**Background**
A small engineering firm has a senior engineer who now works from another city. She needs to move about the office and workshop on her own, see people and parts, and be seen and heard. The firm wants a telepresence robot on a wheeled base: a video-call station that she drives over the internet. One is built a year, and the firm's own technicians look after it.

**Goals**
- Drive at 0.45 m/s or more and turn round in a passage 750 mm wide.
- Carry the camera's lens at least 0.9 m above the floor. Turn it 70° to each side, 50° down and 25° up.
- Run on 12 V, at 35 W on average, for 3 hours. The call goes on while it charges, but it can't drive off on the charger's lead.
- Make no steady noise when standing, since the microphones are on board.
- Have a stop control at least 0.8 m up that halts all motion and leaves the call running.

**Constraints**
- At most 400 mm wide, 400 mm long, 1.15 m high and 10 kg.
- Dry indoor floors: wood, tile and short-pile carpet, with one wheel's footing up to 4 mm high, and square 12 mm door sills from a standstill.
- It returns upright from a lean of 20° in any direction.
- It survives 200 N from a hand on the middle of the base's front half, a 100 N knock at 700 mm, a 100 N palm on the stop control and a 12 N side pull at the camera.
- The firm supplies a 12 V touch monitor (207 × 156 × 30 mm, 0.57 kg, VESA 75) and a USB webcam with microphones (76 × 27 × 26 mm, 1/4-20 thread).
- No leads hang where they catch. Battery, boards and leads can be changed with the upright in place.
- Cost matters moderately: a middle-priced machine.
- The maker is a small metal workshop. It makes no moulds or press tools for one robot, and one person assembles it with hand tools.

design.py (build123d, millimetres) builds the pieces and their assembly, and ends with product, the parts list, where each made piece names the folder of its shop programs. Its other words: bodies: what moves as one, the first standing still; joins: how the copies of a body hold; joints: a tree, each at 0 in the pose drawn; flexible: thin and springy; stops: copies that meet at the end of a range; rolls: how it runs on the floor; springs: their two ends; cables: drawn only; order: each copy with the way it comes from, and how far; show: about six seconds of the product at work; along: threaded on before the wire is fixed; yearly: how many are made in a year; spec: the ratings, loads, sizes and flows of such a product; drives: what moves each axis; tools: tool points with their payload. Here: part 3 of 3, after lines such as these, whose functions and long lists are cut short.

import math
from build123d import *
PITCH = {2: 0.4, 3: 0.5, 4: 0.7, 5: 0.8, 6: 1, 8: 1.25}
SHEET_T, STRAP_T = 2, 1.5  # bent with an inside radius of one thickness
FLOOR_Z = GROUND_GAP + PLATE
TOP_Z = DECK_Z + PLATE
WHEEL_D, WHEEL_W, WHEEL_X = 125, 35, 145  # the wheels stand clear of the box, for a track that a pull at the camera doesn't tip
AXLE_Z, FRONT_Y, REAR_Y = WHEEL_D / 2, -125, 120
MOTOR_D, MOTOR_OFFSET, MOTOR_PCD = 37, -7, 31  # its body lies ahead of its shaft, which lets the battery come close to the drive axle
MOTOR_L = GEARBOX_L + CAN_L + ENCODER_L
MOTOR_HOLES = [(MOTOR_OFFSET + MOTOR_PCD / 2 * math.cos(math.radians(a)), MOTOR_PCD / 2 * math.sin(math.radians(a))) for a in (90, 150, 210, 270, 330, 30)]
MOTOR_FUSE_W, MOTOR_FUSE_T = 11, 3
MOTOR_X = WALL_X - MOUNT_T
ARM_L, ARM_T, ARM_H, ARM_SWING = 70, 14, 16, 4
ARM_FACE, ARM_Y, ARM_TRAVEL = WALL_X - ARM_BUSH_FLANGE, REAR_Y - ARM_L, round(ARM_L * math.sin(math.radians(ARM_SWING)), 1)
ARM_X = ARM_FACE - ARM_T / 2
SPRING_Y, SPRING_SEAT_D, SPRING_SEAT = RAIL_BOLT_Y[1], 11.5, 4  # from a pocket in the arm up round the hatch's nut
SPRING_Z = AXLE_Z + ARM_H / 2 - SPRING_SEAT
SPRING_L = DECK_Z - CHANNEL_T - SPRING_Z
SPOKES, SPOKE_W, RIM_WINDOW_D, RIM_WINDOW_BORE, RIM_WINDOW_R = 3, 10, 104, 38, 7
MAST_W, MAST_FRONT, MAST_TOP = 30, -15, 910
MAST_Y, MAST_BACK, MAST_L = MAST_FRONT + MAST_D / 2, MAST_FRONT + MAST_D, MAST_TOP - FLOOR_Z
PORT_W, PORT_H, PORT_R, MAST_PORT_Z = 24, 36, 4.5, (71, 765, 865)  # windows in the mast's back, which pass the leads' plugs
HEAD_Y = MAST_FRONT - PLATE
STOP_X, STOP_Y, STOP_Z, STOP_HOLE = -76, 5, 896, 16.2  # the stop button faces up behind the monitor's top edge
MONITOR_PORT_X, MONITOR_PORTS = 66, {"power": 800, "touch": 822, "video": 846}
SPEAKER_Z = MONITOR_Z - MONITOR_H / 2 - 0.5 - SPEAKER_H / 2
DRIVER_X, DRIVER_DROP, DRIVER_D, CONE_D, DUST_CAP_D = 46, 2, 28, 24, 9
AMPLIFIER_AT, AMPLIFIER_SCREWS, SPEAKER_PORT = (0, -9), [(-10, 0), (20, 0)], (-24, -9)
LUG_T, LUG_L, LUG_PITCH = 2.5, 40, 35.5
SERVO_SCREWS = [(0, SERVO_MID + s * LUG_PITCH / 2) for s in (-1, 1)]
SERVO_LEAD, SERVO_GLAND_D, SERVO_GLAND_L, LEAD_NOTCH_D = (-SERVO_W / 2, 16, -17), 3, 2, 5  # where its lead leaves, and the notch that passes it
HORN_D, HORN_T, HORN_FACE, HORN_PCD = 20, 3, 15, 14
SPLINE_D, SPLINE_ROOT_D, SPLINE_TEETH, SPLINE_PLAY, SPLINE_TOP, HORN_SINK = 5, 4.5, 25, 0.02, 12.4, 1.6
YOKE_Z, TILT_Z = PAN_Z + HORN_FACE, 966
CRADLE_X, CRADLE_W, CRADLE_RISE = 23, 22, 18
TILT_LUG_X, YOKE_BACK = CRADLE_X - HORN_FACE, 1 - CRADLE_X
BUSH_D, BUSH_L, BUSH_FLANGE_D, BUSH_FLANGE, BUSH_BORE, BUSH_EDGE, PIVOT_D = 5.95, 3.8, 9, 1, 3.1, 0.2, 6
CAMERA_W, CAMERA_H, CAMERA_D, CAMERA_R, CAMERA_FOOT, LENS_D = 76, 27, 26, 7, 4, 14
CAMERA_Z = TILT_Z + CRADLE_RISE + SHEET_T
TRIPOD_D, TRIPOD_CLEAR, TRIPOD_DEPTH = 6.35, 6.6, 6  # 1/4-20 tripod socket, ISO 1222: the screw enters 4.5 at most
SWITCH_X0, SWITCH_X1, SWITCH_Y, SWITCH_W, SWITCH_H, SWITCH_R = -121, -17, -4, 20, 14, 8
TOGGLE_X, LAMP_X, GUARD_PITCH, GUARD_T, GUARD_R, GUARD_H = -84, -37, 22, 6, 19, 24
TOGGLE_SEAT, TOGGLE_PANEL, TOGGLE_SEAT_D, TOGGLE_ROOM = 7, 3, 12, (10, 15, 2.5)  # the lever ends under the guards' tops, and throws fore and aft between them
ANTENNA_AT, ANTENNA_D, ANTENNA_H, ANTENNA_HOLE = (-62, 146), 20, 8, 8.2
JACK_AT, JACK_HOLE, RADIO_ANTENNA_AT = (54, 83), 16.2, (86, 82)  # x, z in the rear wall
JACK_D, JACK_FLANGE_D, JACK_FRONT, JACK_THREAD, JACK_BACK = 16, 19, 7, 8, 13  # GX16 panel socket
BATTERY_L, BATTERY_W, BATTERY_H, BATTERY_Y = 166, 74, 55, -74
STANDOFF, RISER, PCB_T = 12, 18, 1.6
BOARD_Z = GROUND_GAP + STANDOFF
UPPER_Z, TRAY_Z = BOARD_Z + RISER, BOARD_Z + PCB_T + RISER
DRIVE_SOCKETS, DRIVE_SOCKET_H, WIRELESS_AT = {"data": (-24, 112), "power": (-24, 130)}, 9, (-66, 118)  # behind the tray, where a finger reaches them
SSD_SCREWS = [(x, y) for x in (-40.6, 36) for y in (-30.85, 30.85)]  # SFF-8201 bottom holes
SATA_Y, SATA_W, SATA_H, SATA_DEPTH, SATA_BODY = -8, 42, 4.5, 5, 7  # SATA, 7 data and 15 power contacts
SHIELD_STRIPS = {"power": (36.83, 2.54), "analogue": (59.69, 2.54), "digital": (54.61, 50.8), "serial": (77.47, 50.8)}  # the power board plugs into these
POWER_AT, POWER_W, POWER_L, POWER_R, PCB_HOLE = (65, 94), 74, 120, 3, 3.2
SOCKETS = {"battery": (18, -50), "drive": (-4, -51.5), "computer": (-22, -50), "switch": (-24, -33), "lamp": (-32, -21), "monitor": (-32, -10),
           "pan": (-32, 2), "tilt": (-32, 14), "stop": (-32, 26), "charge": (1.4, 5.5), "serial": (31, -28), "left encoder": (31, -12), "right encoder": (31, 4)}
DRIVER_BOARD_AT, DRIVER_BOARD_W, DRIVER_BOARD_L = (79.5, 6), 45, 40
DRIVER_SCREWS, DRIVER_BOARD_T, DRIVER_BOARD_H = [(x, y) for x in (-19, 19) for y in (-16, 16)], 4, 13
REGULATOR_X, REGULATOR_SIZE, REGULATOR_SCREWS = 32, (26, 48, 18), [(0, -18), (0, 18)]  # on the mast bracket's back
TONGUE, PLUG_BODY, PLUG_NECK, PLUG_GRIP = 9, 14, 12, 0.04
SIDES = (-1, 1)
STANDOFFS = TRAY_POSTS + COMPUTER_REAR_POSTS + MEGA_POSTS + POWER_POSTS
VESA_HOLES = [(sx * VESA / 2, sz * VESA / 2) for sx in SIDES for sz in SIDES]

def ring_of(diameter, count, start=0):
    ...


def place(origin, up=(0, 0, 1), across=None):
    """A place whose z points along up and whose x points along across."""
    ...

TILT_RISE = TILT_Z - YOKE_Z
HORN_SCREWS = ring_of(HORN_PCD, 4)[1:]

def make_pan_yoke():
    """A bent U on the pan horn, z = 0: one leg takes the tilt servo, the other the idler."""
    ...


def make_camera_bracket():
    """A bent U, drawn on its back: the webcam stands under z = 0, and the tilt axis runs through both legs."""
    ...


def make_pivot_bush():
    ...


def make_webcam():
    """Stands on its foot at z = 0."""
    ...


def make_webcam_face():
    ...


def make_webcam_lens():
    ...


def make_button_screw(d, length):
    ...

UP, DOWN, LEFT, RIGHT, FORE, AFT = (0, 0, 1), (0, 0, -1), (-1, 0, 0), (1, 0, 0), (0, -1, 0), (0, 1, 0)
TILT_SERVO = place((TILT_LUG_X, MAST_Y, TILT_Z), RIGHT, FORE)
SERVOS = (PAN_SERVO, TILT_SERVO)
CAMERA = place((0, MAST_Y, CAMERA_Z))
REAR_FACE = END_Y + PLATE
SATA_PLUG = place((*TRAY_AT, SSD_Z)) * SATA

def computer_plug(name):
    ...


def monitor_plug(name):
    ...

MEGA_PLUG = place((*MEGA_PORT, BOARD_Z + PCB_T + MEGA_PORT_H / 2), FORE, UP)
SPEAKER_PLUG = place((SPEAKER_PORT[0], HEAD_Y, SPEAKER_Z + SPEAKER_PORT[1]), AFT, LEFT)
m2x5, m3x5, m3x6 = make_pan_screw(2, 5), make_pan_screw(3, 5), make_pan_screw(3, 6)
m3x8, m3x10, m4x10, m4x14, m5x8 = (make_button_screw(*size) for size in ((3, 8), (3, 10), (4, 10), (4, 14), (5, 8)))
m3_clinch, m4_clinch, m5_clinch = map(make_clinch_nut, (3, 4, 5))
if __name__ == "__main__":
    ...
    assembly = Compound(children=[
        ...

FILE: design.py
        *[at * Pos(0, 0, HORN_FACE - HORN_SINK) * m2x5 for at in SERVOS],  # Spline screw
        *[at * Pos(x, y, LUG_T) * m2x5 for at in SERVOS for x, y in SERVO_SCREWS],  # Servo screw
        place((0, MAST_Y, YOKE_Z)) * make_pan_yoke(),  # Pan yoke-1
        *[place((x, MAST_Y + y, YOKE_Z + SHEET_T)) * m2x5 for x, y in HORN_SCREWS],  # Yoke screw
        place((0, MAST_Y, CAMERA_Z), DOWN) * make_camera_bracket(),  # Camera bracket-1
        *[TILT_SERVO * Pos(x, y, HORN_FACE + SHEET_T) * m2x5 for x, y in ring_of(HORN_PCD, 4)],  # Horn screw
        place((YOKE_BACK, MAST_Y, TILT_Z), LEFT) * make_pivot_bush(),  # Pivot bush-1
        place((YOKE_BACK - BUSH_L - BUSH_FLANGE, MAST_Y, TILT_Z), LEFT) * m3x10,  # Pivot screw-1
        place((YOKE_BACK + SHEET_T, MAST_Y, TILT_Z), RIGHT) * m3_clinch,  # Pivot nut-1
        CAMERA * make_webcam(),  # Webcam-1
        CAMERA * make_webcam_face(),  # Webcam face-1
        CAMERA * make_webcam_lens(),  # Webcam lens-1
        place((0, MAST_Y, TILT_Z + CRADLE_RISE), DOWN) * make_button_screw(TRIPOD_D, TRIPOD_D),  # Tripod screw-1
    ])


# ---------------------------------------------------------------- the product

def copies(name, last, first=1):
    return [f"{name}-{k}" for k in range(first, last + 1)]


def share(name, each, k):
    """The copies of a piece that belong to the k-th of several like groups."""
    return copies(name, k * each, (k - 1) * each + 1)


def put(names, way, travel=40):
    return {"put": [names] if isinstance(names, str) else names, "from": way, "travel": travel}


def made(name, material="aluminium 6061-T6", finish="aluminium", **more):
    return {name: {"folder": name.lower().replace(" ", "_"), "material": material, "finish": finish, **more}}


def bought(name, finish, material, grams, threads=()):
    return {"bought": name, "finish": finish, "material": material, "grams": grams, **({"threads": list(threads)} if threads else {})}


def thread(d, start, depth, pitch=None, male=False):
    """A thread of a bought unit, from start along its z."""
    return {"male": male, "d": d, "pitch": pitch or PITCH[d], "from": start, "to": (*start[:2], start[2] + depth)}


def route(d, *corners, body="base"):
    """A cable's points and directions along straight runs, with a bend of a little over three diameters at each corner."""
    points = [Vector(c) for c in corners]
    ways = [(b - a).normalized() for a, b in zip(points, points[1:])]
    stops = [(points[0], ways[0])]
    for corner, before, after in zip(points[1:], ways, ways[1:]):
        reach = 3.2 * d * math.tan(math.radians(before.get_angle(after)) / 2)
        stops += [(corner - before * reach, before), (corner + after * reach, after)]
    return [[body, [round(v, 2) for v in at], [round(v, 3) for v in way]] for at, way in stops + [(points[-1], ways[-1])]]


def cable(d, finish, *corners):
    return {"d": d, "finish": finish, "through": route(d, *corners)}


def socket(name, rise=9, dx=0, dy=0):
    """A point over a socket of the power board."""
    return (POWER_AT[0] + SOCKETS[name][0] + dx, POWER_AT[1] + SOCKETS[name][1] + dy, UPPER_Z + PCB_T + rise)


def over(name, z):
    return (*socket(name)[:2], z)


def lead(plug, beyond=0):
    """Where the lead leaves a plug, or so far beyond."""
    return tuple((plug * Pos(0, PLUG_NECK + beyond, TONGUE)).position)


LOW_RUN, HIGH_RUN, TOP_RUN, FRONT_ROW, BACK_ROW = 74, 83, 89, -2, 4  # heights under the deck, and rows in the mast
TERMINAL_Z = FLOOR_Z + DRIVER_BOARD_H
MOTOR_END, MOTOR_Y = MOTOR_X - MOTOR_L, FRONT_Y + MOTOR_OFFSET
MID_PORT, TOP_PORT = MAST_PORT_Z[1:]
SATA_END = (SATA_PLUG * Pos(SATA_W / 2 + 1, 0, SATA_BODY / 2)).position
PAN_LEAD, TILT_LEAD = (tuple((at * Pos(SERVO_LEAD) * Pos(-SERVO_GLAND_L, 0)).position) for at in SERVOS)


def terminal(x, y, z=TERMINAL_Z):
    """A point on or over the motor controller."""
    return DRIVER_BOARD_AT[0] + x, DRIVER_BOARD_AT[1] + y, z


def past_battery(z):
    """From over the motors round the battery's right end."""
    return (30, -117, z), (88, -117, z), (88, -54, z)


def from_computer(name, x, merge):
    """From a plug of the computer to its place in the mast's foot."""
    start = lead(computer_plug(name))
    return start, (*start[:2], LOW_RUN), (x, merge, LOW_RUN), (x, FRONT_ROW, LOW_RUN)


def from_board(name, x, merge):
    return socket(name), over(name, HIGH_RUN), (x, merge, HIGH_RUN), (x, BACK_ROW, HIGH_RUN)


def to_monitor(name, x, row, leave, out):
    """Out of a window of the mast at the height leave, and round to a plug of the monitor."""
    z = MONITOR_PORTS[name]
    return (x, row, leave), (x, out, leave), (30, out, z), (30, HEAD_Y + TONGUE, z), lead(monitor_plug(name))


# Rails
#   battery  12.8 V LiFePO4 on an XT60 plug. Its protection board cuts it off under 10 V, over 14.8 V, over 20 A and when it is hot or frozen;
#            the microcontroller reads the voltage and has the computer shut down at 12 V
#   drives   battery, through a 15 A fuse, the 16 A relay and an XT30 plug to the motor controller (10 A peak a channel). Each gearmotor takes
#            2 A rated and 7 A stalled, by its own lead, through a 2.5 A resettable fuse that opens within ten seconds of a stall
#   logic    battery, through a 5 A fuse and the main switch, 4.1 A at most: regulator and computer 2.5 A, monitor 0.7 A, 5 V converter 0.8 A,
#            microcontroller, lamp, relay coil
#   charge   a 14.6 V 5 A CC/CV LiFePO4 charger outside, through the keyed 7 A GX16 socket, a transistor switch and a 7.5 A fuse to the battery. It feeds
#            the running robot (2.7 A) and fills the pack in a little over five hours. The charger's plug bridges the third pin to minus, which closes
#            that switch and locks the drives out; without the plug the socket's supply pin is dead
#   5 V      2 A converter on the power board: tilt sensor, both wheel encoders, and through a transistor switch the pan and tilt servos (0.8 A stalled each)
#   3.3 V    on the power board: radio module, 50 mA
#   PC 5 V   from the computer's drive supply socket: solid-state drive, 0.6 A; from its USB sockets: webcam with microphones, touch screen,
#            speaker amplifier and its two drivers
# The stop button feeds a latch, and the latch feeds the relay's coil and the servos' switch: a stop cuts all four drives and leaves the computer on.
# Releasing the button starts nothing: only a fresh start command sets the latch again. The microcontroller reads both button and latch.
# It reads the tilt sensor's gyro and accelerometer 100 times a second, and opens the relay at 8 degrees of lean: a mast that catches on a table
# can't be driven to the 42 degrees at which the robot falls on its screen. Reverse is held to 0.2 m/s.
# The power board plugs onto the microcontroller by four soldered pin headers, which take no lead and go in together, in one place only. They carry
# its supply, the servo pulses, encoder channels, the motor controller's serial line, the radio, the tilt sensor's I2C and the relay and monitor
# switches. No two leads with different jobs have the same plug.
# The hatch lifts off and stands beside the box on its antenna's slack; main switch and lamp are unplugged through it before the deck comes off.
# The head's eight leads are fed down the standing mast, plugs first and the video lead before the others, and are plugged in through the open hatch.
cables = [
    cable(4.5, "red rubber", (BATTERY_L / 2, -46, 63), (99, -46, 63), (99, -16, 63), (socket("battery")[0], 6, 63), socket("battery", 4.4, dy=-9)),
    cable(4, "red rubber", terminal(-8, -15), terminal(-8, -15, 61), (socket("drive")[0], 16, 61), socket("drive", 2.4, dy=-8)),
    cable(2, "white rubber", terminal(8, -15), terminal(8, -15, 51), (101, -6, 51), (101, 14, 51), (101, 30, 74), over("serial", 74), socket("serial", 6)),
    cable(3, "red rubber", (MOTOR_END - 2, MOTOR_Y, 68), (MOTOR_END - 2, MOTOR_Y, 86), *past_battery(86), (106, -36, 76), (106, -4, 70),
          terminal(8, 4, 55), terminal(-18, 4, 55), terminal(-18, 4)),
    cable(3, "red rubber", (2 - MOTOR_END, MOTOR_Y, 68), (2 - MOTOR_END, MOTOR_Y, 82), *past_battery(82), (112, -40, 66), (112, -6, 58), terminal(18, 2, 58), terminal(18, 2)),
    *[cable(1.2, "red rubber", *[(s * (MOTOR_END - dx), MOTOR_Y, z) for dx, z in ((MOTOR_FUSE_T, 59), (8, 59), (8, 50), (0, 50))]) for s in SIDES],
    cable(2.5, "black rubber", (-MOTOR_END, MOTOR_Y + 10, 62), (-6, MOTOR_Y + 10, 62), (-6, MOTOR_Y + 10, 78), *past_battery(78), (94, -40, 78), (94, 40, 82),
          over("left encoder", 82), socket("left encoder")),
    cable(2.5, "black rubber", (MOTOR_END, MOTOR_Y - 10, 66), (6, MOTOR_Y - 10, 66), (6, MOTOR_Y - 10, 90), *past_battery(90), (96, -40, 90),
          over("right encoder", 90), socket("right encoder")),
    cable(3, "red rubber", socket("computer", 13), over("computer", 88), (58, 14, 84), (58, -6, 78), (REGULATOR_X + REGULATOR_SIZE[0] / 2, -6, 78)),
    cable(3, "black rubber", (21, MAST_FRONT + REGULATOR_SIZE[2], 70), lead(computer_plug("supply"), 11), lead(computer_plug("supply"))),
    cable(3, "black rubber", lead(computer_plug("control")), lead(computer_plug("control"), 11), (*lead(MEGA_PLUG, 11)[:2], 70), lead(MEGA_PLUG, 11), lead(MEGA_PLUG)),

    *[cable(2, finish, tuple(SATA_END + Vector(dx, 0, 0)), (SATA_END.X + dx, y, SATA_END.Z), (*DRIVE_SOCKETS[name], SATA_END.Z), (*DRIVE_SOCKETS[name], BOARD_Z + DRIVE_SOCKET_H))
      for name, finish, dx, y in (("data", "red rubber", -1.5, 100), ("power", "black rubber", 1.5, 118))],
    cable(3.5, "red rubber", (TOGGLE_X, SWITCH_Y, 87), (TOGGLE_X, SWITCH_Y, LOW_RUN), (TOGGLE_X, 40, LOW_RUN), (-50, 61, TOP_RUN), over("switch", TOP_RUN), socket("switch", 11)),
    cable(2, "green rubber", (LAMP_X, SWITCH_Y, 102), (LAMP_X, SWITCH_Y, 77), (LAMP_X, 70, 77), (-16, 73, TOP_RUN), over("lamp", TOP_RUN), socket("lamp", 6)),
    cable(4, "red rubber", (JACK_AT[0], REAR_FACE - JACK_BACK, JACK_AT[1]), (JACK_AT[0], 130, JACK_AT[1]), over("charge", JACK_AT[1]), socket("charge", 11)),
    cable(1.2, "black rubber", (*ANTENNA_AT, TOP_Z - 9), (*ANTENNA_AT, 83), (-96, ANTENNA_AT[1], 83), (-96, 76, 83), (-46, 76, 83), (-46, 104, 76), (-86, 104, 70),
          (-86, WIRELESS_AT[1], 62), (*WIRELESS_AT, 56), (*WIRELESS_AT, BOARD_Z + 7)),
    cable(1.2, "black rubber", (RADIO_ANTENNA_AT[0], REAR_FACE - 9, RADIO_ANTENNA_AT[1]), (RADIO_ANTENNA_AT[0], 144, RADIO_ANTENNA_AT[1]), (78, 140, 80), (78, 140, UPPER_Z + PCB_T + 9)),
    cable(4.5, "black rubber", *from_computer("video", 6, 54), *to_monitor("video", 6, FRONT_ROW, MID_PORT + 6, 34)),
    cable(3, "black rubber", *from_computer("touch", 1.5, 80), *to_monitor("touch", 1.5, FRONT_ROW, TOP_PORT + 6, 30)),
    cable(3, "black rubber", *from_board("monitor", 6, 30), *to_monitor("power", 6, BACK_ROW, MID_PORT - 8, 44)),
    cable(3, "black rubber", *from_computer("sound", -6.5, 104), (-6.5, FRONT_ROW, MID_PORT + 6), (-6.5, 23, MID_PORT + 6), (SPEAKER_PORT[0], 23, MID_PORT - 6),
          lead(SPEAKER_PLUG, 12), lead(SPEAKER_PLUG)),
    cable(2.5, "red rubber", *from_board("stop", -6.5, 40), (-6.5, BACK_ROW, MID_PORT - 8), (-6.5, 34, MID_PORT - 8), (-40, 34, 800), (STOP_X, STOP_Y, 850), (STOP_X, STOP_Y, STOP_Z - 26)),
    cable(2, "orange rubber", *from_board("pan", 1.5, 34), (1.5, BACK_ROW, TOP_PORT - 5), (1.5, 22, TOP_PORT - 5), (-18, 22, 880), (-18, *PAN_LEAD[1:]), PAN_LEAD),
    {"d": 2, "finish": "orange rubber", "through": route(2, *from_board("tilt", -2.5, 38), (-2.5, BACK_ROW, TOP_PORT - 9), (-2.5, 40, TOP_PORT - 9), (8, 40, 884), (8, 40, 905)) + [
        ["base", [38, 30, 939], [0.6, -0.3, 0.7]], ["pan", [4, 22, 948], [-0.8, -0.6, 0]], ["pan", TILT_LEAD, FORE]]},
    {"d": 3, "finish": "black rubber", "through": route(3, *from_computer("camera", -2.5, 92), (-2.5, FRONT_ROW, TOP_PORT + 8), (-2.5, 46, TOP_PORT + 8), (-2.5, 46, 905)) + [
        ["pan", [0, 56, 975], [0, 0, 1]], ["tilt", [0, MAST_Y + CAMERA_D / 2, CAMERA_Z + CAMERA_FOOT + CAMERA_H / 2], [0, -1, 0]]]},
    *[cable(1.2, "red rubber", (s * 25, HEAD_Y - 12.6, SPEAKER_Z - 9), (s * 25, HEAD_Y - 18, SPEAKER_Z - 9), (s * (DRIVER_X - 8.5), HEAD_Y - 18, SPEAKER_Z - 5)) for s in SIDES],
]


def bearing(name, k):
    return [f"{name} bearing outer ring-{k}", f"{name} bearing inner ring-{k}"]


def rail_steps(k, s):
    """A side channel with its post, drive, swing arm and rear axle. The bearings are pressed onto the hub by their inner rings, then into the mount by their outer rings."""
    out, inward = (s, 0, 0), (-s, 0, 0)
    return [
        {"group": f"spindle {k}", "steps": [
            {"put": [f"Drive hub-{k}"]}, put(bearing("Drive", 2 * k - 1), inward), put([f"Inner spacer-{k}", f"Outer spacer-{k}"], inward),
            put(bearing("Drive", 2 * k), inward), put(f"Snap ring-{k}", inward)]},
        {"group": f"drive {k}", "steps": [
            {"put": [f"Motor mount-{k}"]}, put(f"@spindle {k}", out),
            put([f"Gearmotor-{k}", f"Gearmotor encoder-{k}", f"Gearmotor shaft-{k}"], inward), put(share("Motor screw", 4, k), out), put(f"Motor fuse-{k}", inward)]},
        {"group": f"arm {k}", "steps": [{"put": [f"Swing arm-{k}"]}, put(f"Arm bush-{k}", out)]},
        {"group": f"rail {k}", "steps": [
            {"put": [f"Side channel-{k}"]}, {"put": share("Rail nut", 2, k), "path": [[0, 0, 8], [-s * 30, 0, 0]]}, {"put": [f"Deck nut-{k + 2}"], "path": [[0, 0, -8], [-s * 30, 0, 0]]},
            put(f"Corner post-{k}", inward), put(share("Post screw", 2, k), out), put(f"@drive {k}", inward, 80), put(share("Mount screw", 4, k), out),
            put(f"@arm {k}", inward), put(f"Arm pin-{k}", inward), put(f"Arm screw-{k}", out), put(f"Rear axle-{k}", out), put(f"Arm spring-{k}", inward)]},
        put(f"@rail {k}", UP, 80)]


def wheel_steps(k, s):
    out, inward = (s, 0, 0), (-s, 0, 0)
    near, far = 2 * k - 1, 2 * k
    return [
        put([f"Wheel core-{k}", f"Wheel tread-{k}"], out, 50), put(f"Hub cap-{k}", out), put(f"Hub screw-{k}", out),
        {"group": f"rear wheel {k}", "steps": [
            {"put": [f"Rear tyre-{k}"]}, put(bearing("Wheel", near), inward), put(f"Bearing spacer-{k}", out), put(bearing("Wheel", far), out),
            put(f"Rim disc-{near}", inward), put(share("Rim screw", SPOKES, near), inward), put(f"Rim disc-{far}", out), put(share("Rim screw", SPOKES, far), out)]},
        put(f"@rear wheel {k}", out, 60), put(f"Wheel washer-{k}", out), put(f"Wheel nut-{k}", out)]


IN_FLOOR = copies("Clinch nut", 4) + copies("Bracket nut", 4) + copies("Floor nut", 8) + copies("Standoff", len(STANDOFFS))
order = [  # every screw from below goes in while the box is empty and can lie on its back
    {"put": ["Floor plate-1"]}, put(IN_FLOOR, DOWN), put("Ballast plate-1", DOWN), put(copies("Ballast screw", 4), UP),
    *rail_steps(1, -1), *rail_steps(2, 1), put(copies("Floor screw", 4) + copies("Rail bolt", 4), DOWN),
    {"group": "front wall", "steps": [{"put": ["Front wall-1"]}, put(["Cleat-1", "Cleat-3"], AFT), put(copies("End cleat screw", 4), FORE)]},
    put("@front wall", FORE), put(copies("End screw", 2), FORE),
    {"group": "rear wall", "steps": [
        {"put": ["Rear wall-1"]}, put(["Cleat-2", "Cleat-4"], FORE), put(copies("End cleat screw", 8, 5), AFT), put(["Antenna-2", "Charge socket-1"], AFT),
        put(["Panel nut-2", "Charge socket nut-1"], FORE)]},
    put("@rear wall", AFT), put(copies("End screw", 4, 3), AFT), put(copies("Floor cleat screw", 2), DOWN),
    *wheel_steps(1, -1), *wheel_steps(2, 1),
    put(["Computer heat sink-1", "Motor controller-1"], UP, 80), put(copies("Heat sink screw", 4) + copies("Controller screw", 4), UP, 80), put("Gap pad-1", UP, 80),
    {"put": ["Computer board-1"], "path": [[0, 0, 6], [0, -2, 0], [0, 0, 70]]}, put("Microcontroller-1", UP, 80), put(copies("Riser", 8) + copies("Board screw", 5), UP, 80),
    {"put": ["USB plug-1", "Supply plug-1"], "path": [[10, 0, 0], [0, 0, 70]]}, {"put": ["Type B plug-1"], "path": [[0, -10, 0], [0, 0, 70]]},
    {"group": "drive tray", "steps": [{"put": ["Solid-state drive-1"]}, put("Drive tray-1", DOWN), put(copies("Drive screw", 4), DOWN), put("SATA plug-1", RIGHT)]},
    put("@drive tray", UP, 60),
    {"group": "power board", "steps": [{"put": ["Power board-1"]}, put(copies("Shield header", 4), DOWN), put(["Radio module-1", "Tilt sensor-1"], UP)]},
    {"put": ["@power board"], "path": [[0, 0, 7], [0, -12, 0], [0, 0, 50]]}, put(copies("Riser screw", 8), UP, 60),
    {"group": "mast", "steps": [
        {"put": ["Mast bracket-1"]}, {"put": copies("Deck nut", 2), "path": [[0, 0, -8], [0, -30, 0]]}, put([*copies("Mast nut", 4), "Mast pilot pin-1"], FORE),
        put("Regulator-1", AFT), put(copies("Regulator screw", 2), FORE), put("Mast-1", AFT), put(copies("Mast bolt", 4), AFT), put("Mast grommet-1", AFT)]},
    put("@mast", UP, 80), put(copies("Bracket bolt", 4), UP, 80),
    put(["Battery pad-1", *copies("Battery stop", 2)], UP, 80), {"put": copies("Battery stop", 4, 3), "path": [[0, 0, 4], [0, -22, 0], [0, 0, 70]]}, put("Battery-1", UP, 80),
    {"group": "strap", "steps": [{"put": ["Battery strap-1"]}, put("Battery pad-2", DOWN, 80)]}, put("@strap", UP, 80), put(copies("Strap screw", 4), UP, 80),
    {"group": "deck", "steps": [
        {"put": ["Switch bar-1"]}, put(["Main switch-1", "Power lamp-1"], DOWN), put("Main switch nut-1", UP), put("Deck plate-1", DOWN), put(copies("Switch guard", 2), UP),
        put(copies("Switch screw", 6), DOWN), put("Lamp grommet-1", DOWN)]},
    {"put": ["@deck"], "path": [[0, 0, 40], [0, -220, 0]]}, put([*copies("Deck screw", 2), *copies("Deck flush screw", 2), "Deck cleat screw-1"], UP),
    put("Head plate-1", FORE, 60), put(copies("Head screw", 4), FORE), put(copies("Head nut", 4), AFT), put(copies("Mast grommet", 3, 2), AFT),
    put(["Stop button-1", "Stop button head-1"], UP), put("Stop button nut-1", DOWN),
    put(["Monitor bezel-1", "Monitor back-1", "Monitor panel-1", "Monitor board-1"], FORE), put(copies("Monitor screw", 4), AFT),
    {"group": "speaker back", "steps": [{"put": ["Speaker back-1"]}, put("Amplifier-1", FORE), put(copies("Amplifier screw", 2), FORE)]},
    {"group": "speaker", "steps": [
        {"put": ["Speaker shell-1"]}, *[put([f"Speaker driver-{k}", f"Speaker dust cap-{k}"], AFT) for k in (1, 2)],
        put("@speaker back", AFT), put(copies("Speaker screw", 2), AFT)]},
    put("@speaker", FORE), put(copies("Hanger screw", 2), AFT), put(copies("USB plug", 6, 5) + ["HDMI plug-2", "Supply plug-2"], AFT),
    put("Mast cap-1", UP), put(copies("Mast cap screw", 2), RIGHT),
    put(["Servo-1", "Servo spline-1"], UP), put(share("Servo screw", 2, 1), UP), put("Servo horn-1", UP), put("Spline screw-1", UP),
    {"group": "yoke", "steps": [{"put": ["Pan yoke-1"]}, {"put": ["Pivot nut-1"], "path": [[6, 0, 0], [0, 0, 30]]}]}, put("@yoke", UP), put(copies("Yoke screw", 3), UP, 60),
    put(["Servo-2", "Servo spline-2"], RIGHT), put(share("Servo screw", 2, 2), RIGHT), put("Servo horn-2", RIGHT), put("Spline screw-2", RIGHT),
    {"group": "camera", "steps": [{"put": ["Webcam-1", "Webcam face-1", "Webcam lens-1"]}, put("Camera bracket-1", DOWN), put("Tripod screw-1", DOWN)]},
    put("@camera", UP), put(copies("Horn screw", 4), RIGHT), put("Pivot bush-1", LEFT), put("Pivot screw-1", LEFT),
    {"put": ["HDMI plug-1", *copies("USB plug", 4, 2)], "path": [[TONGUE + 0.5, 0, 0], [0, 0, 70]]},  # the lower ends of the head's leads
    {"group": "hatch", "steps": [{"put": ["Deck hatch-1"]}, put("Antenna-1", UP), put("Panel nut-1", DOWN)]},
    {"put": ["@hatch"], "path": [[0, 0, 40], [0, 160, 0]]}, put([*copies("Deck screw", 4, 3), *copies("Deck flush screw", 4, 3), "Deck cleat screw-2"], UP),
]

GEARMOTOR = "geared DC motor 37D, 131:1, 12 V, 83 rpm, 4.4 N m and 7 A stalled, with Hall encoder"
WHEEL = "robot wheel 125 x 35, 1/2 inch hexagon bore, soft rubber tread 40 Shore A"
SERVO = "hobby servo 29 x 13 x 30, 5 V, 0.29 N m, metal gears"
TOUCH_MONITOR = "touch monitor 9 inch for vehicles, 12 V (10 to 16 V) 8 W, VESA 75"
WEBCAM = "USB webcam with microphones, 5 V 1.5 W"
LOUDSPEAKER = "loudspeaker 28 mm, 4 ohm 2 W"
STOP_BUTTON = "latching stop button 16 mm, 1 NC, 3 A"
STANDARD = {  # screws in metal threads go in with medium threadlocker, which the joins leave out
    "ISO4762 M3x10": ["Motor screw"], "ISO4762 M4x8": ["Strap screw"], "ISO4762 M4x10": ["Bracket bolt"], "ISO4762 M4x16": ["Deck screw"],
    "ISO7380 M3x8": ["Regulator screw", "Mast cap screw"], "ISO7380 M3x10": ["Floor cleat screw", "End cleat screw", "Controller screw", "Pivot screw"],
    "ISO7380 M4x10": ["Mount screw", "End screw", "Monitor screw", "Rail bolt"], "ISO7380 M4x14": ["Floor screw"], "ISO7380 M5x8": ["Mast bolt"],
    "ISO10642 M3x8": ["Switch screw", "Head screw"], "ISO10642 M3x10": ["Rim screw"], "ISO10642 M3x12": ["Deck cleat screw", "Heat sink screw"],
    "ISO10642 M4x8": ["Ballast screw"], "ISO10642 M4x10": ["Post screw", "Deck flush screw"], "ISO10642 M4x12": ["Arm screw"], "ISO10642 M8x20": ["Hub screw"],
    "ISO7045 M2x5": ["Horn screw", "Yoke screw", "Spline screw", "Servo screw"], "ISO7045 M3x5": ["Drive screw"], "ISO7045 M3x6": ["Board screw", "Riser screw"],
    "TAPPING 2.2x6.5": ["Amplifier screw"], "TAPPING 2.9x9.5": ["Speaker screw"], "TAPPING 2.9x13": ["Hanger screw"],
    "ISO4032 M3": ["Head nut"], "ISO7040 M6": ["Wheel nut"], "ISO4035 M8x1": ["Panel nut"], "ISO7089 M6": ["Wheel washer"], "ISO2338 4x8": ["Mast pilot pin"],
    "CLINCH M3": ["Floor nut", "Pivot nut"], "CLINCH M4": ["Clinch nut", "Rail nut", "Bracket nut", "Deck nut"], "CLINCH M5": ["Mast nut"], "STANDOFF M3x12": ["Standoff"],
    "BEARING 6901": ["Drive bearing outer ring", "Drive bearing inner ring"], "BEARING 608": ["Wheel bearing outer ring", "Wheel bearing inner ring"],
}
YOKE_THREADS = [{"male": False, "d": 2, "pitch": PITCH[2], "from": [TILT_LUG_X, 0, TILT_RISE - drop], "to": [TILT_LUG_X - SHEET_T, 0, TILT_RISE - drop]} for _, drop in SERVO_SCREWS]
DRIVE_JOINTS, ARM_JOINTS, IDLE_JOINTS = ("left drive", "right drive"), ("left swing arm", "right swing arm"), ("left rear wheel", "right rear wheel")

product = {
    "name": "Telepresence robot",
    "yearly": 1,
    "pieces": {
        **made("Floor plate"), **made("Ballast plate", "steel", "dark grey paint"), **made("Deck plate"), **made("Deck hatch"), **made("Side channel"), **made("Front wall"), **made("Rear wall"), **made("Corner post"), **made("Cleat"),
        **made("Motor mount"), **made("Drive hub", "aluminium 7075-T6"), **made("Inner spacer"), **made("Outer spacer"), **made("Hub cap"),
        **made("Swing arm"), **made("Arm pin", "stainless steel 303", "stainless steel"), **made("Arm spring", "spring steel", "steel"),
        **made("Rear axle", "stainless steel 303", "stainless steel"), **made("Bearing spacer"), **made("Rim disc"),
        **made("Rear tyre", "HDPE", "black plastic"),  # UHMW polyethylene
        **made("Mast"), **made("Mast bracket"), **made("Mast grommet", "rubber EPDM", "black rubber"),
        **made("Head plate", "aluminium 5052-H32"), **made("Mast cap"),
        **made("Pan yoke", "aluminium 5052-H32", "black anodised", threads=YOKE_THREADS),
        **made("Camera bracket", "aluminium 5052-H32", "black anodised"), **made("Pivot bush", "brass C360", "brass"),
        **made("Speaker shell", "PA12", "#303032 plastic"), **made("Speaker back", "PA12", "#303032 plastic"),
        **made("Switch bar"), **made("Switch guard", finish="red anodised"),
        **made("Battery strap", "aluminium 5052-H32"), **made("Battery pad", "foam", "black foam"), **made("Battery stop", "rubber EPDM", "black rubber"),
        **made("Drive tray", "aluminium 5052-H32"), **made("Computer heat sink"), **made("Power board", "FR4", "green plastic"),
        **{name: {"bought": size, "finish": "stainless steel"} for size, names in STANDARD.items() for name in names},
        "Gearmotor": bought(GEARMOTOR, "steel", "steel", 188, [thread(3, (x, y, 0), -4.5) for x, y in MOTOR_HOLES]),
        "Gearmotor encoder": bought(GEARMOTOR, "black plastic", "ABS", 11),
        "Gearmotor shaft": bought(GEARMOTOR, "steel", "steel", 6),
        "Motor fuse": bought("resettable PTC fuse, 2.5 A hold, 5 A trip, 30 V", "yellow plastic", "PVC", 0.8),
        "Snap ring": {**bought("snap ring SW 12 for shafts", "blackened steel", "spring steel", 0.4), "flexible": True},
        "Arm bush": bought("flanged plain bush 10 x 12 x 15, dry-running polymer", "dark grey plastic", "PA6", 1),
        "Wheel core": bought(WHEEL, "#d9d2cc plastic", "PP", 90),
        "Wheel tread": bought(WHEEL, "#dd8a4e rubber", "rubber", 140),
        "Servo": bought(SERVO, "black plastic", "PA6", 20),
        "Servo spline": bought(SERVO, "brass", "brass", 1, [thread(2, (0, 0, SPLINE_TOP), -6)]),
        "Servo horn": bought("round aluminium servo horn 20 mm, splined, four M2", "aluminium", "aluminium", 2.5, [thread(2, (x, y, HORN_FACE), -HORN_T) for x, y in ring_of(HORN_PCD, 4)]),
        "Monitor bezel": bought(TOUCH_MONITOR, "#bfc0c2 plastic", "ABS", 50),
        "Monitor back": bought(TOUCH_MONITOR, "#a9aaad plastic", "ABS", 130, [thread(4, (x, y, 0), 9) for x, y in VESA_HOLES]),
        "Monitor panel": bought(TOUCH_MONITOR, "#f0f5fa plastic", "glass", 330),
        "Monitor board": bought(TOUCH_MONITOR, "green plastic", "FR4", 60),
        "Webcam": bought(WEBCAM, "black plastic", "ABS", 80, [thread(TRIPOD_D, (0, 0, 0), TRIPOD_DEPTH, 1.27)]),
        "Webcam face": bought(WEBCAM, "#9aa3bd plastic", "ABS", 3),
        "Webcam lens": bought(WEBCAM, "#1a2448 plastic", "glass", 0.3),
        "Tripod screw": bought("button head screw 1/4-20 x 1/4", "steel", "steel", 3, [thread(TRIPOD_D, (0, 0, 0), -TRIPOD_D, 1.27, male=True)]),
        "Speaker driver": bought(LOUDSPEAKER, "#262628 plastic", "steel", 18),
        "Speaker dust cap": bought(LOUDSPEAKER, "chrome", "aluminium", 0.3),
        "Amplifier": bought("USB stereo amplifier module, 5 V, 2 x 1 W", "green plastic", "FR4", 8),
        "Computer board": bought("main board of a small desktop computer, fanless, 12 V 20 W", "#1d4a33 plastic", "FR4", 150),
        "Gap pad": bought("soft silicone gap pad 30 x 30 x 1.5, 5 W/m K, tacky on one side", "grey rubber", "silicone", 4),
        "Solid-state drive": bought("solid-state drive 2.5 inch, 5 V", "dark grey paint", "aluminium", 60, [thread(3, (x, y, 0), 4) for x, y in SSD_SCREWS]),
        "Microcontroller": bought("microcontroller board Arduino Mega 2560, 12 V", "#14697f plastic", "FR4", 37),
        "Motor controller": bought("dual motor controller 6 to 18 V, 2 x 5 A, 10 A peak", "#1d4a33 plastic", "FR4", 19),
        "Shield header": bought("stacking pin header, 8 pins at 2.54 mm", "black plastic", "brass", 1.2),
        "Radio module": bought("radio module XBee 2.4 GHz, 3.3 V, on its sockets", "blue plastic", "FR4", 5),
        "Tilt sensor": bought("gyro and accelerometer module MPU-6050, 5 V, I2C, on its pin header", "blue plastic", "FR4", 2),
        "Regulator": bought("buck-boost regulator 9 to 18 V in, 12 V 5 A out", "aluminium", "aluminium", 55, [thread(3, (x, y, 0), 7) for x, y in REGULATOR_SCREWS]),
        "Battery": bought("LiFePO4 battery pack 12.8 V 12 Ah, with 20 A protection board, balancer and thermistor", "#2f7a45 plastic", "steel", 1200),
        "Antenna": bought("dome antenna 2.4 GHz, M8 stud", "dark grey plastic", "ABS", 9, [thread(8, (0, 0, 0), -9, 1, male=True)]),
        "Stop button": bought(STOP_BUTTON, "black plastic", "PA6", 10, [thread(16, (0, 0, 0), -12, 1, male=True)]),
        "Stop button head": bought(STOP_BUTTON, "red plastic", "PA6", 3),
        "Stop button nut": bought("panel nut M16 x 1", "steel", "brass", 3, [thread(16, (0, 0, 0), 3, 1)]),
        "Main switch": bought("miniature toggle switch, on-off, 5 A at 28 V DC, M6 bush", "steel", "steel", 5, [thread(6, (0, 0, -TOGGLE_PANEL), 8, 0.75, male=True)]),
        "Main switch nut": bought("panel nut M6 x 0.75", "steel", "brass", 0.4, [thread(6, (0, 0, 0), 1.6, 0.75)]),
        "Charge socket": bought("panel socket GX16, 3 pins, 7 A", "steel", "brass", 11, [thread(JACK_D, (0, 0, 0), -JACK_THREAD, 1, male=True)]),
        "Charge socket nut": bought("panel nut M16 x 1", "steel", "brass", 3, [thread(JACK_D, (0, 0, 0), 3, 1)]),
        "Power lamp": {"bought": "LED 5", "finish": "green plastic"},
        "Riser": bought("hexagon standoff M3 x 18, male and female", "brass", "brass", 3.2, [thread(3, (0, 0, RISER), -7), thread(3, (0, 0, 0), -6, male=True)]),
        "Lamp grommet": bought("rubber grommet, 6.5 mm hole, 3 mm panel", "black rubber", "rubber", 0.2),
        "USB plug": bought("angled USB plug, moulded on its lead", "black plastic", "PVC", 6),
        "Type B plug": bought("angled USB type B plug, moulded on its lead", "black plastic", "PVC", 6),
        "HDMI plug": bought("angled HDMI plug, moulded on its lead", "black plastic", "PVC", 8),
        "Supply plug": bought("angled DC plug, moulded on its lead", "black plastic", "PVC", 5),
        "SATA plug": bought("angled SATA plug, 7 data and 15 power contacts, moulded on its leads", "black plastic", "PVC", 5),
    },
    "bodies": {
        "base": ["Floor plate-1"],
        **{name: [f"{piece}-{k}" for piece in ("Gearmotor shaft", "Drive hub", "Inner spacer", "Snap ring", "Wheel core", "Wheel tread", "Hub cap", "Hub screw")]
           + share("Drive bearing inner ring", 2, k) for k, name in enumerate(DRIVE_JOINTS, 1)},
        **{name: [f"{piece}-{k}" for piece in ("Swing arm", "Arm bush", "Rear axle", "Bearing spacer", "Wheel washer", "Wheel nut")]
           + share("Wheel bearing inner ring", 2, k) for k, name in enumerate(ARM_JOINTS, 1)},
        **{name: [f"Rear tyre-{k}", *share("Rim disc", 2, k), *share("Wheel bearing outer ring", 2, k), *share("Rim screw", 2 * SPOKES, k)]
           for k, name in enumerate(IDLE_JOINTS, 1)},
        "pan": ["Servo spline-1", "Servo horn-1", "Spline screw-1", "Pan yoke-1", *copies("Yoke screw", 3), "Servo-2", *share("Servo screw", 2, 2),
                "Pivot bush-1", "Pivot screw-1", "Pivot nut-1"],
        "tilt": ["Servo spline-2", "Servo horn-2", "Spline screw-2", "Camera bracket-1", *copies("Horn screw", 4), "Webcam-1", "Webcam face-1", "Webcam lens-1", "Tripod screw-1"],
    },
    "joins": [
        *[[ring, f"Motor mount-{k}", "press"] for k in (1, 2) for ring in share("Drive bearing outer ring", 2, k)],
        *[[f"Drive hub-{k}", ring, "press"] for k in (1, 2) for ring in share("Drive bearing inner ring", 2, k)],
        *[[f"Snap ring-{k}", f"Drive hub-{k}", "snap"] for k in (1, 2)],
        *[[f"Motor fuse-{k}", f"Gearmotor encoder-{k}", "glue"] for k in (1, 2)],
        *[[ring, f"Rear tyre-{k}", "press"] for k in (1, 2) for ring in share("Wheel bearing outer ring", 2, k)],
        *[[f"Arm bush-{k}", f"Swing arm-{k}", "press"] for k in (1, 2)],
        *[[f"Rear axle-{k}", f"Swing arm-{k}", "glue"] for k in (1, 2)],  # threadlocker on the M8 stud
        *[[nut, "Floor plate-1", "press"] for nut in IN_FLOOR],
        *[[nut, f"Side channel-{k}", "press"] for k in (1, 2) for nut in [*share("Rail nut", 2, k), f"Deck nut-{k + 2}"]],
        *[[piece, "Mast bracket-1", "press"] for piece in [*copies("Deck nut", 2), *copies("Mast nut", 4), "Mast pilot pin-1"]], ["Pivot nut-1", "Pan yoke-1", "press"],
        *[[grommet, "Mast-1", "glue"] for grommet in copies("Mast grommet", len(MAST_PORT_Z))],
        *[[driver, "Speaker shell-1", "glue"] for driver in copies("Speaker driver", 2)],
        *[[piece, "Floor plate-1", "glue"] for piece in ["Battery pad-1", *copies("Battery stop", 2)]],
        *[[block, "Mast bracket-1", "glue"] for block in copies("Battery stop", 4, 3)],
        ["Power lamp-1", "Switch bar-1", "glue"], ["Battery pad-2", "Battery strap-1", "glue"], ["Gap pad-1", "Computer heat sink-1", "glue"],
        *[[header, "Power board-1", "solder"] for header in copies("Shield header", len(SHIELD_STRIPS))], ["Tilt sensor-1", "Power board-1", "solder"],
        ["Radio module-1", "Power board-1", "solder"],  # its two sockets are soldered, and the module plugs into them
        *[[plug, "Computer board-1", "press"] for plug in copies("USB plug", 4) + ["HDMI plug-1", "Supply plug-1"]],
        *[[plug, "Monitor back-1", "press"] for plug in ("USB plug-5", "HDMI plug-2", "Supply plug-2")],
        ["Type B plug-1", "Microcontroller-1", "press"], ["USB plug-6", "Amplifier-1", "press"], ["SATA plug-1", "Solid-state drive-1", "press"],
    ],
    "joints": [
        *[{"name": name, "type": "hinge", "on": "base", "moves": name, "at": [s * ARM_X, ARM_Y, AXLE_Z], "axis": RIGHT, "range": [0, ARM_SWING]}
          for name, s in zip(ARM_JOINTS, SIDES)],
        *[{"name": name, "type": "hinge", "on": on, "moves": name, "at": [s * (WHEEL_X + WHEEL_W / 2), y, AXLE_Z], "axis": RIGHT}
          for names, carriers, y in ((DRIVE_JOINTS, ("base", "base"), FRONT_Y), (IDLE_JOINTS, ARM_JOINTS, REAR_Y)) for name, on, s in zip(names, carriers, SIDES)],
        {"name": "pan", "type": "hinge", "on": "base", "moves": "pan", "at": [0, MAST_Y, YOKE_Z], "axis": UP, "range": [-80, 80]},
        {"name": "tilt", "type": "hinge", "on": "pan", "moves": "tilt", "at": [0, MAST_Y, TILT_Z], "axis": RIGHT, "range": [-30, 60]},
    ],
    "stops": [{"joint": name, "at": at, "between": [f"{piece}-{k}", f"Side channel-{k}"]}
              for k, name in enumerate(ARM_JOINTS, 1) for at, piece in ((0, "Swing arm"), (ARM_SWING, "Rear axle"))],
    "springs": [{"copy": f"Arm spring-{k}", "from": [name, [s * ARM_X, SPRING_Y, SPRING_Z]], "to": ["base", [s * ARM_X, SPRING_Y, SPRING_Z + SPRING_L]]}
                for k, (name, s) in enumerate(zip(ARM_JOINTS, SIDES), 1)],
    "drives": [
        *[{"joint": name, "by": [f"Gearmotor-{k}", f"Gearmotor shaft-{k}"], "rated": 1.1, "peak": 4.4, "speed": 498} for k, name in enumerate(DRIVE_JOINTS, 1)],
        *[{"joint": name, "by": [f"Servo-{k}", f"Servo spline-{k}"], "rated": 0.1, "peak": 0.29, "speed": 375} for k, name in enumerate(("pan", "tilt"), 1)],
    ],
    "tools": [{"on": "Webcam-1", "at": [0, MAST_Y - CAMERA_D / 2, CAMERA_Z + CAMERA_FOOT + CAMERA_H / 2], "payload_kg": 0}],  # the lens; nothing else is carried
    "rolls": {"along": FORE, "wheels": [[name, f"{tyre}-{k}"] for names, tyre in ((DRIVE_JOINTS, "Wheel tread"), (IDLE_JOINTS, "Rear tyre")) for k, name in enumerate(names, 1)]},
    "cables": cables,
    "order": order,
    "show": [
        {"move": {"roll": 450}, "seconds": 1.6}, {"move": {"pan": 70}, "seconds": 0.8}, {"move": {"pan": -70, "tilt": -25}, "seconds": 1.1},
        {"move": {"pan": 0, "tilt": 55}, "seconds": 0.9}, {"move": {"roll": 0, "tilt": 0}, "seconds": 1.6},
    ],
    "spec": {
        "size": [375, None, 1017],  # over the rear axles (360 over the tyres), and to the top of the webcam
        "grams": 9500,
        "volts": 12, "watts": 35, "run_hours": 3,
        "mates": [["Head plate-1", "VESA 75"]],
        "loads": [*[{"joint": name, "newton_metres": 4.4} for name in DRIVE_JOINTS],  # the gearmotors stalled
                  {"on": "Deck plate-1", "newtons": 200, "way": DOWN, "at": [0, -80, TOP_Z]},  # a hand leaning on the deck
                  {"on": "Mast-1", "newtons": 100, "way": AFT, "at": [0, MAST_FRONT, 700]},  # a knock
                  {"on": "Head plate-1", "newtons": 100, "way": DOWN, "at": [STOP_X, STOP_Y, STOP_Z]},  # a palm on the stop button
                  {"on": "Webcam-1", "newtons": 12, "way": RIGHT}],  # 15 would start to tip the robot
    },
}
